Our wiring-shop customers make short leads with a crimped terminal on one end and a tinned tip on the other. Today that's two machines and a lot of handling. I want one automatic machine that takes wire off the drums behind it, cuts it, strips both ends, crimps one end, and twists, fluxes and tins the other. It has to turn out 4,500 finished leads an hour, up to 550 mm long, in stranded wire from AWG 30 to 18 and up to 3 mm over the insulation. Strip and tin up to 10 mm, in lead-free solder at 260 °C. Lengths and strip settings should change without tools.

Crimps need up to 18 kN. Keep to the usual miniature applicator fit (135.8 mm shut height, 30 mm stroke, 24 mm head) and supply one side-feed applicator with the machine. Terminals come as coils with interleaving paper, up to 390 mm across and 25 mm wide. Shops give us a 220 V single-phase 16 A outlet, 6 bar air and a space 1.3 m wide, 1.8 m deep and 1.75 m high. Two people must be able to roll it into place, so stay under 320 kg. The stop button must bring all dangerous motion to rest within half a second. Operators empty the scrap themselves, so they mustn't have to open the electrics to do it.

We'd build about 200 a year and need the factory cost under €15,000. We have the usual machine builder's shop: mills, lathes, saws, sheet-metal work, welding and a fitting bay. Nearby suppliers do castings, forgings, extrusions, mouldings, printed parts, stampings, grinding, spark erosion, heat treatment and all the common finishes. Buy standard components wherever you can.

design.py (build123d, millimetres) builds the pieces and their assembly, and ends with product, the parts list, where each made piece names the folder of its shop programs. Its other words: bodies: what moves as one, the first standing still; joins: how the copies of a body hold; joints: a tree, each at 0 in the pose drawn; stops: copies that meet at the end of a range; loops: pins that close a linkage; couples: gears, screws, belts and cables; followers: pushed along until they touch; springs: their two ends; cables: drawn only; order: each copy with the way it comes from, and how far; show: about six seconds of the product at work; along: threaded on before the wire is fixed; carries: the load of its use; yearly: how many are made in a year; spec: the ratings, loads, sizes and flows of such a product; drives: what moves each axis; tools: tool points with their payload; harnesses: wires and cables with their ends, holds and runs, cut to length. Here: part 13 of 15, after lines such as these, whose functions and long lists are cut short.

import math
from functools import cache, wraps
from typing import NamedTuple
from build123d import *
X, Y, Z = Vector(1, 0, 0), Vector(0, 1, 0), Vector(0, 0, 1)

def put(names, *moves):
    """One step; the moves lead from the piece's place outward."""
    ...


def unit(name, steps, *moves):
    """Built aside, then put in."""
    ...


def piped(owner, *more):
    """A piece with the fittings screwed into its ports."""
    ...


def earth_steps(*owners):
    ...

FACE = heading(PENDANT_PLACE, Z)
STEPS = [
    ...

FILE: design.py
    *unit("pendant", [put("Pendant post"), put("Pendant arm", X * 30), put("Pendant foot", X * 20), put("Pendant back", FACE * 30), put("Post grommet", Z * -30),
                      *unit("pendant face", [put("Pendant housing"), put("Pendant insert", FACE * -70), put("Pendant pillar", FACE * -70), put(["Touch panel", "Touch glass"], FACE * 50),
                                             put(["Start button", "Reset button", "Stop button"], FACE * 50), put("Button nut", FACE * -80)], FACE * 50)], X * -300),
    put("Post spacer", X * 30), put("Bottle post", X * 30), *unit("bottle holder", piped("Bottle holder"), Z * 30), put("Bottle seal", Z * 30),
    put("Flux bottle", Z * 30), put("Bottle cap", Z * 30), put("Flux valve", Y * -60), put("Sight tube", X * -30),
    *unit("hood", [put("Hood"), *earth_steps("Hood-1"), put("Hood front", Y * -20), put("Hood back", Y * 20)], Z * 300),
    *unit("cover", [put("Puller cover"), put("Cover end", Y * -20)], Y * -650),
]
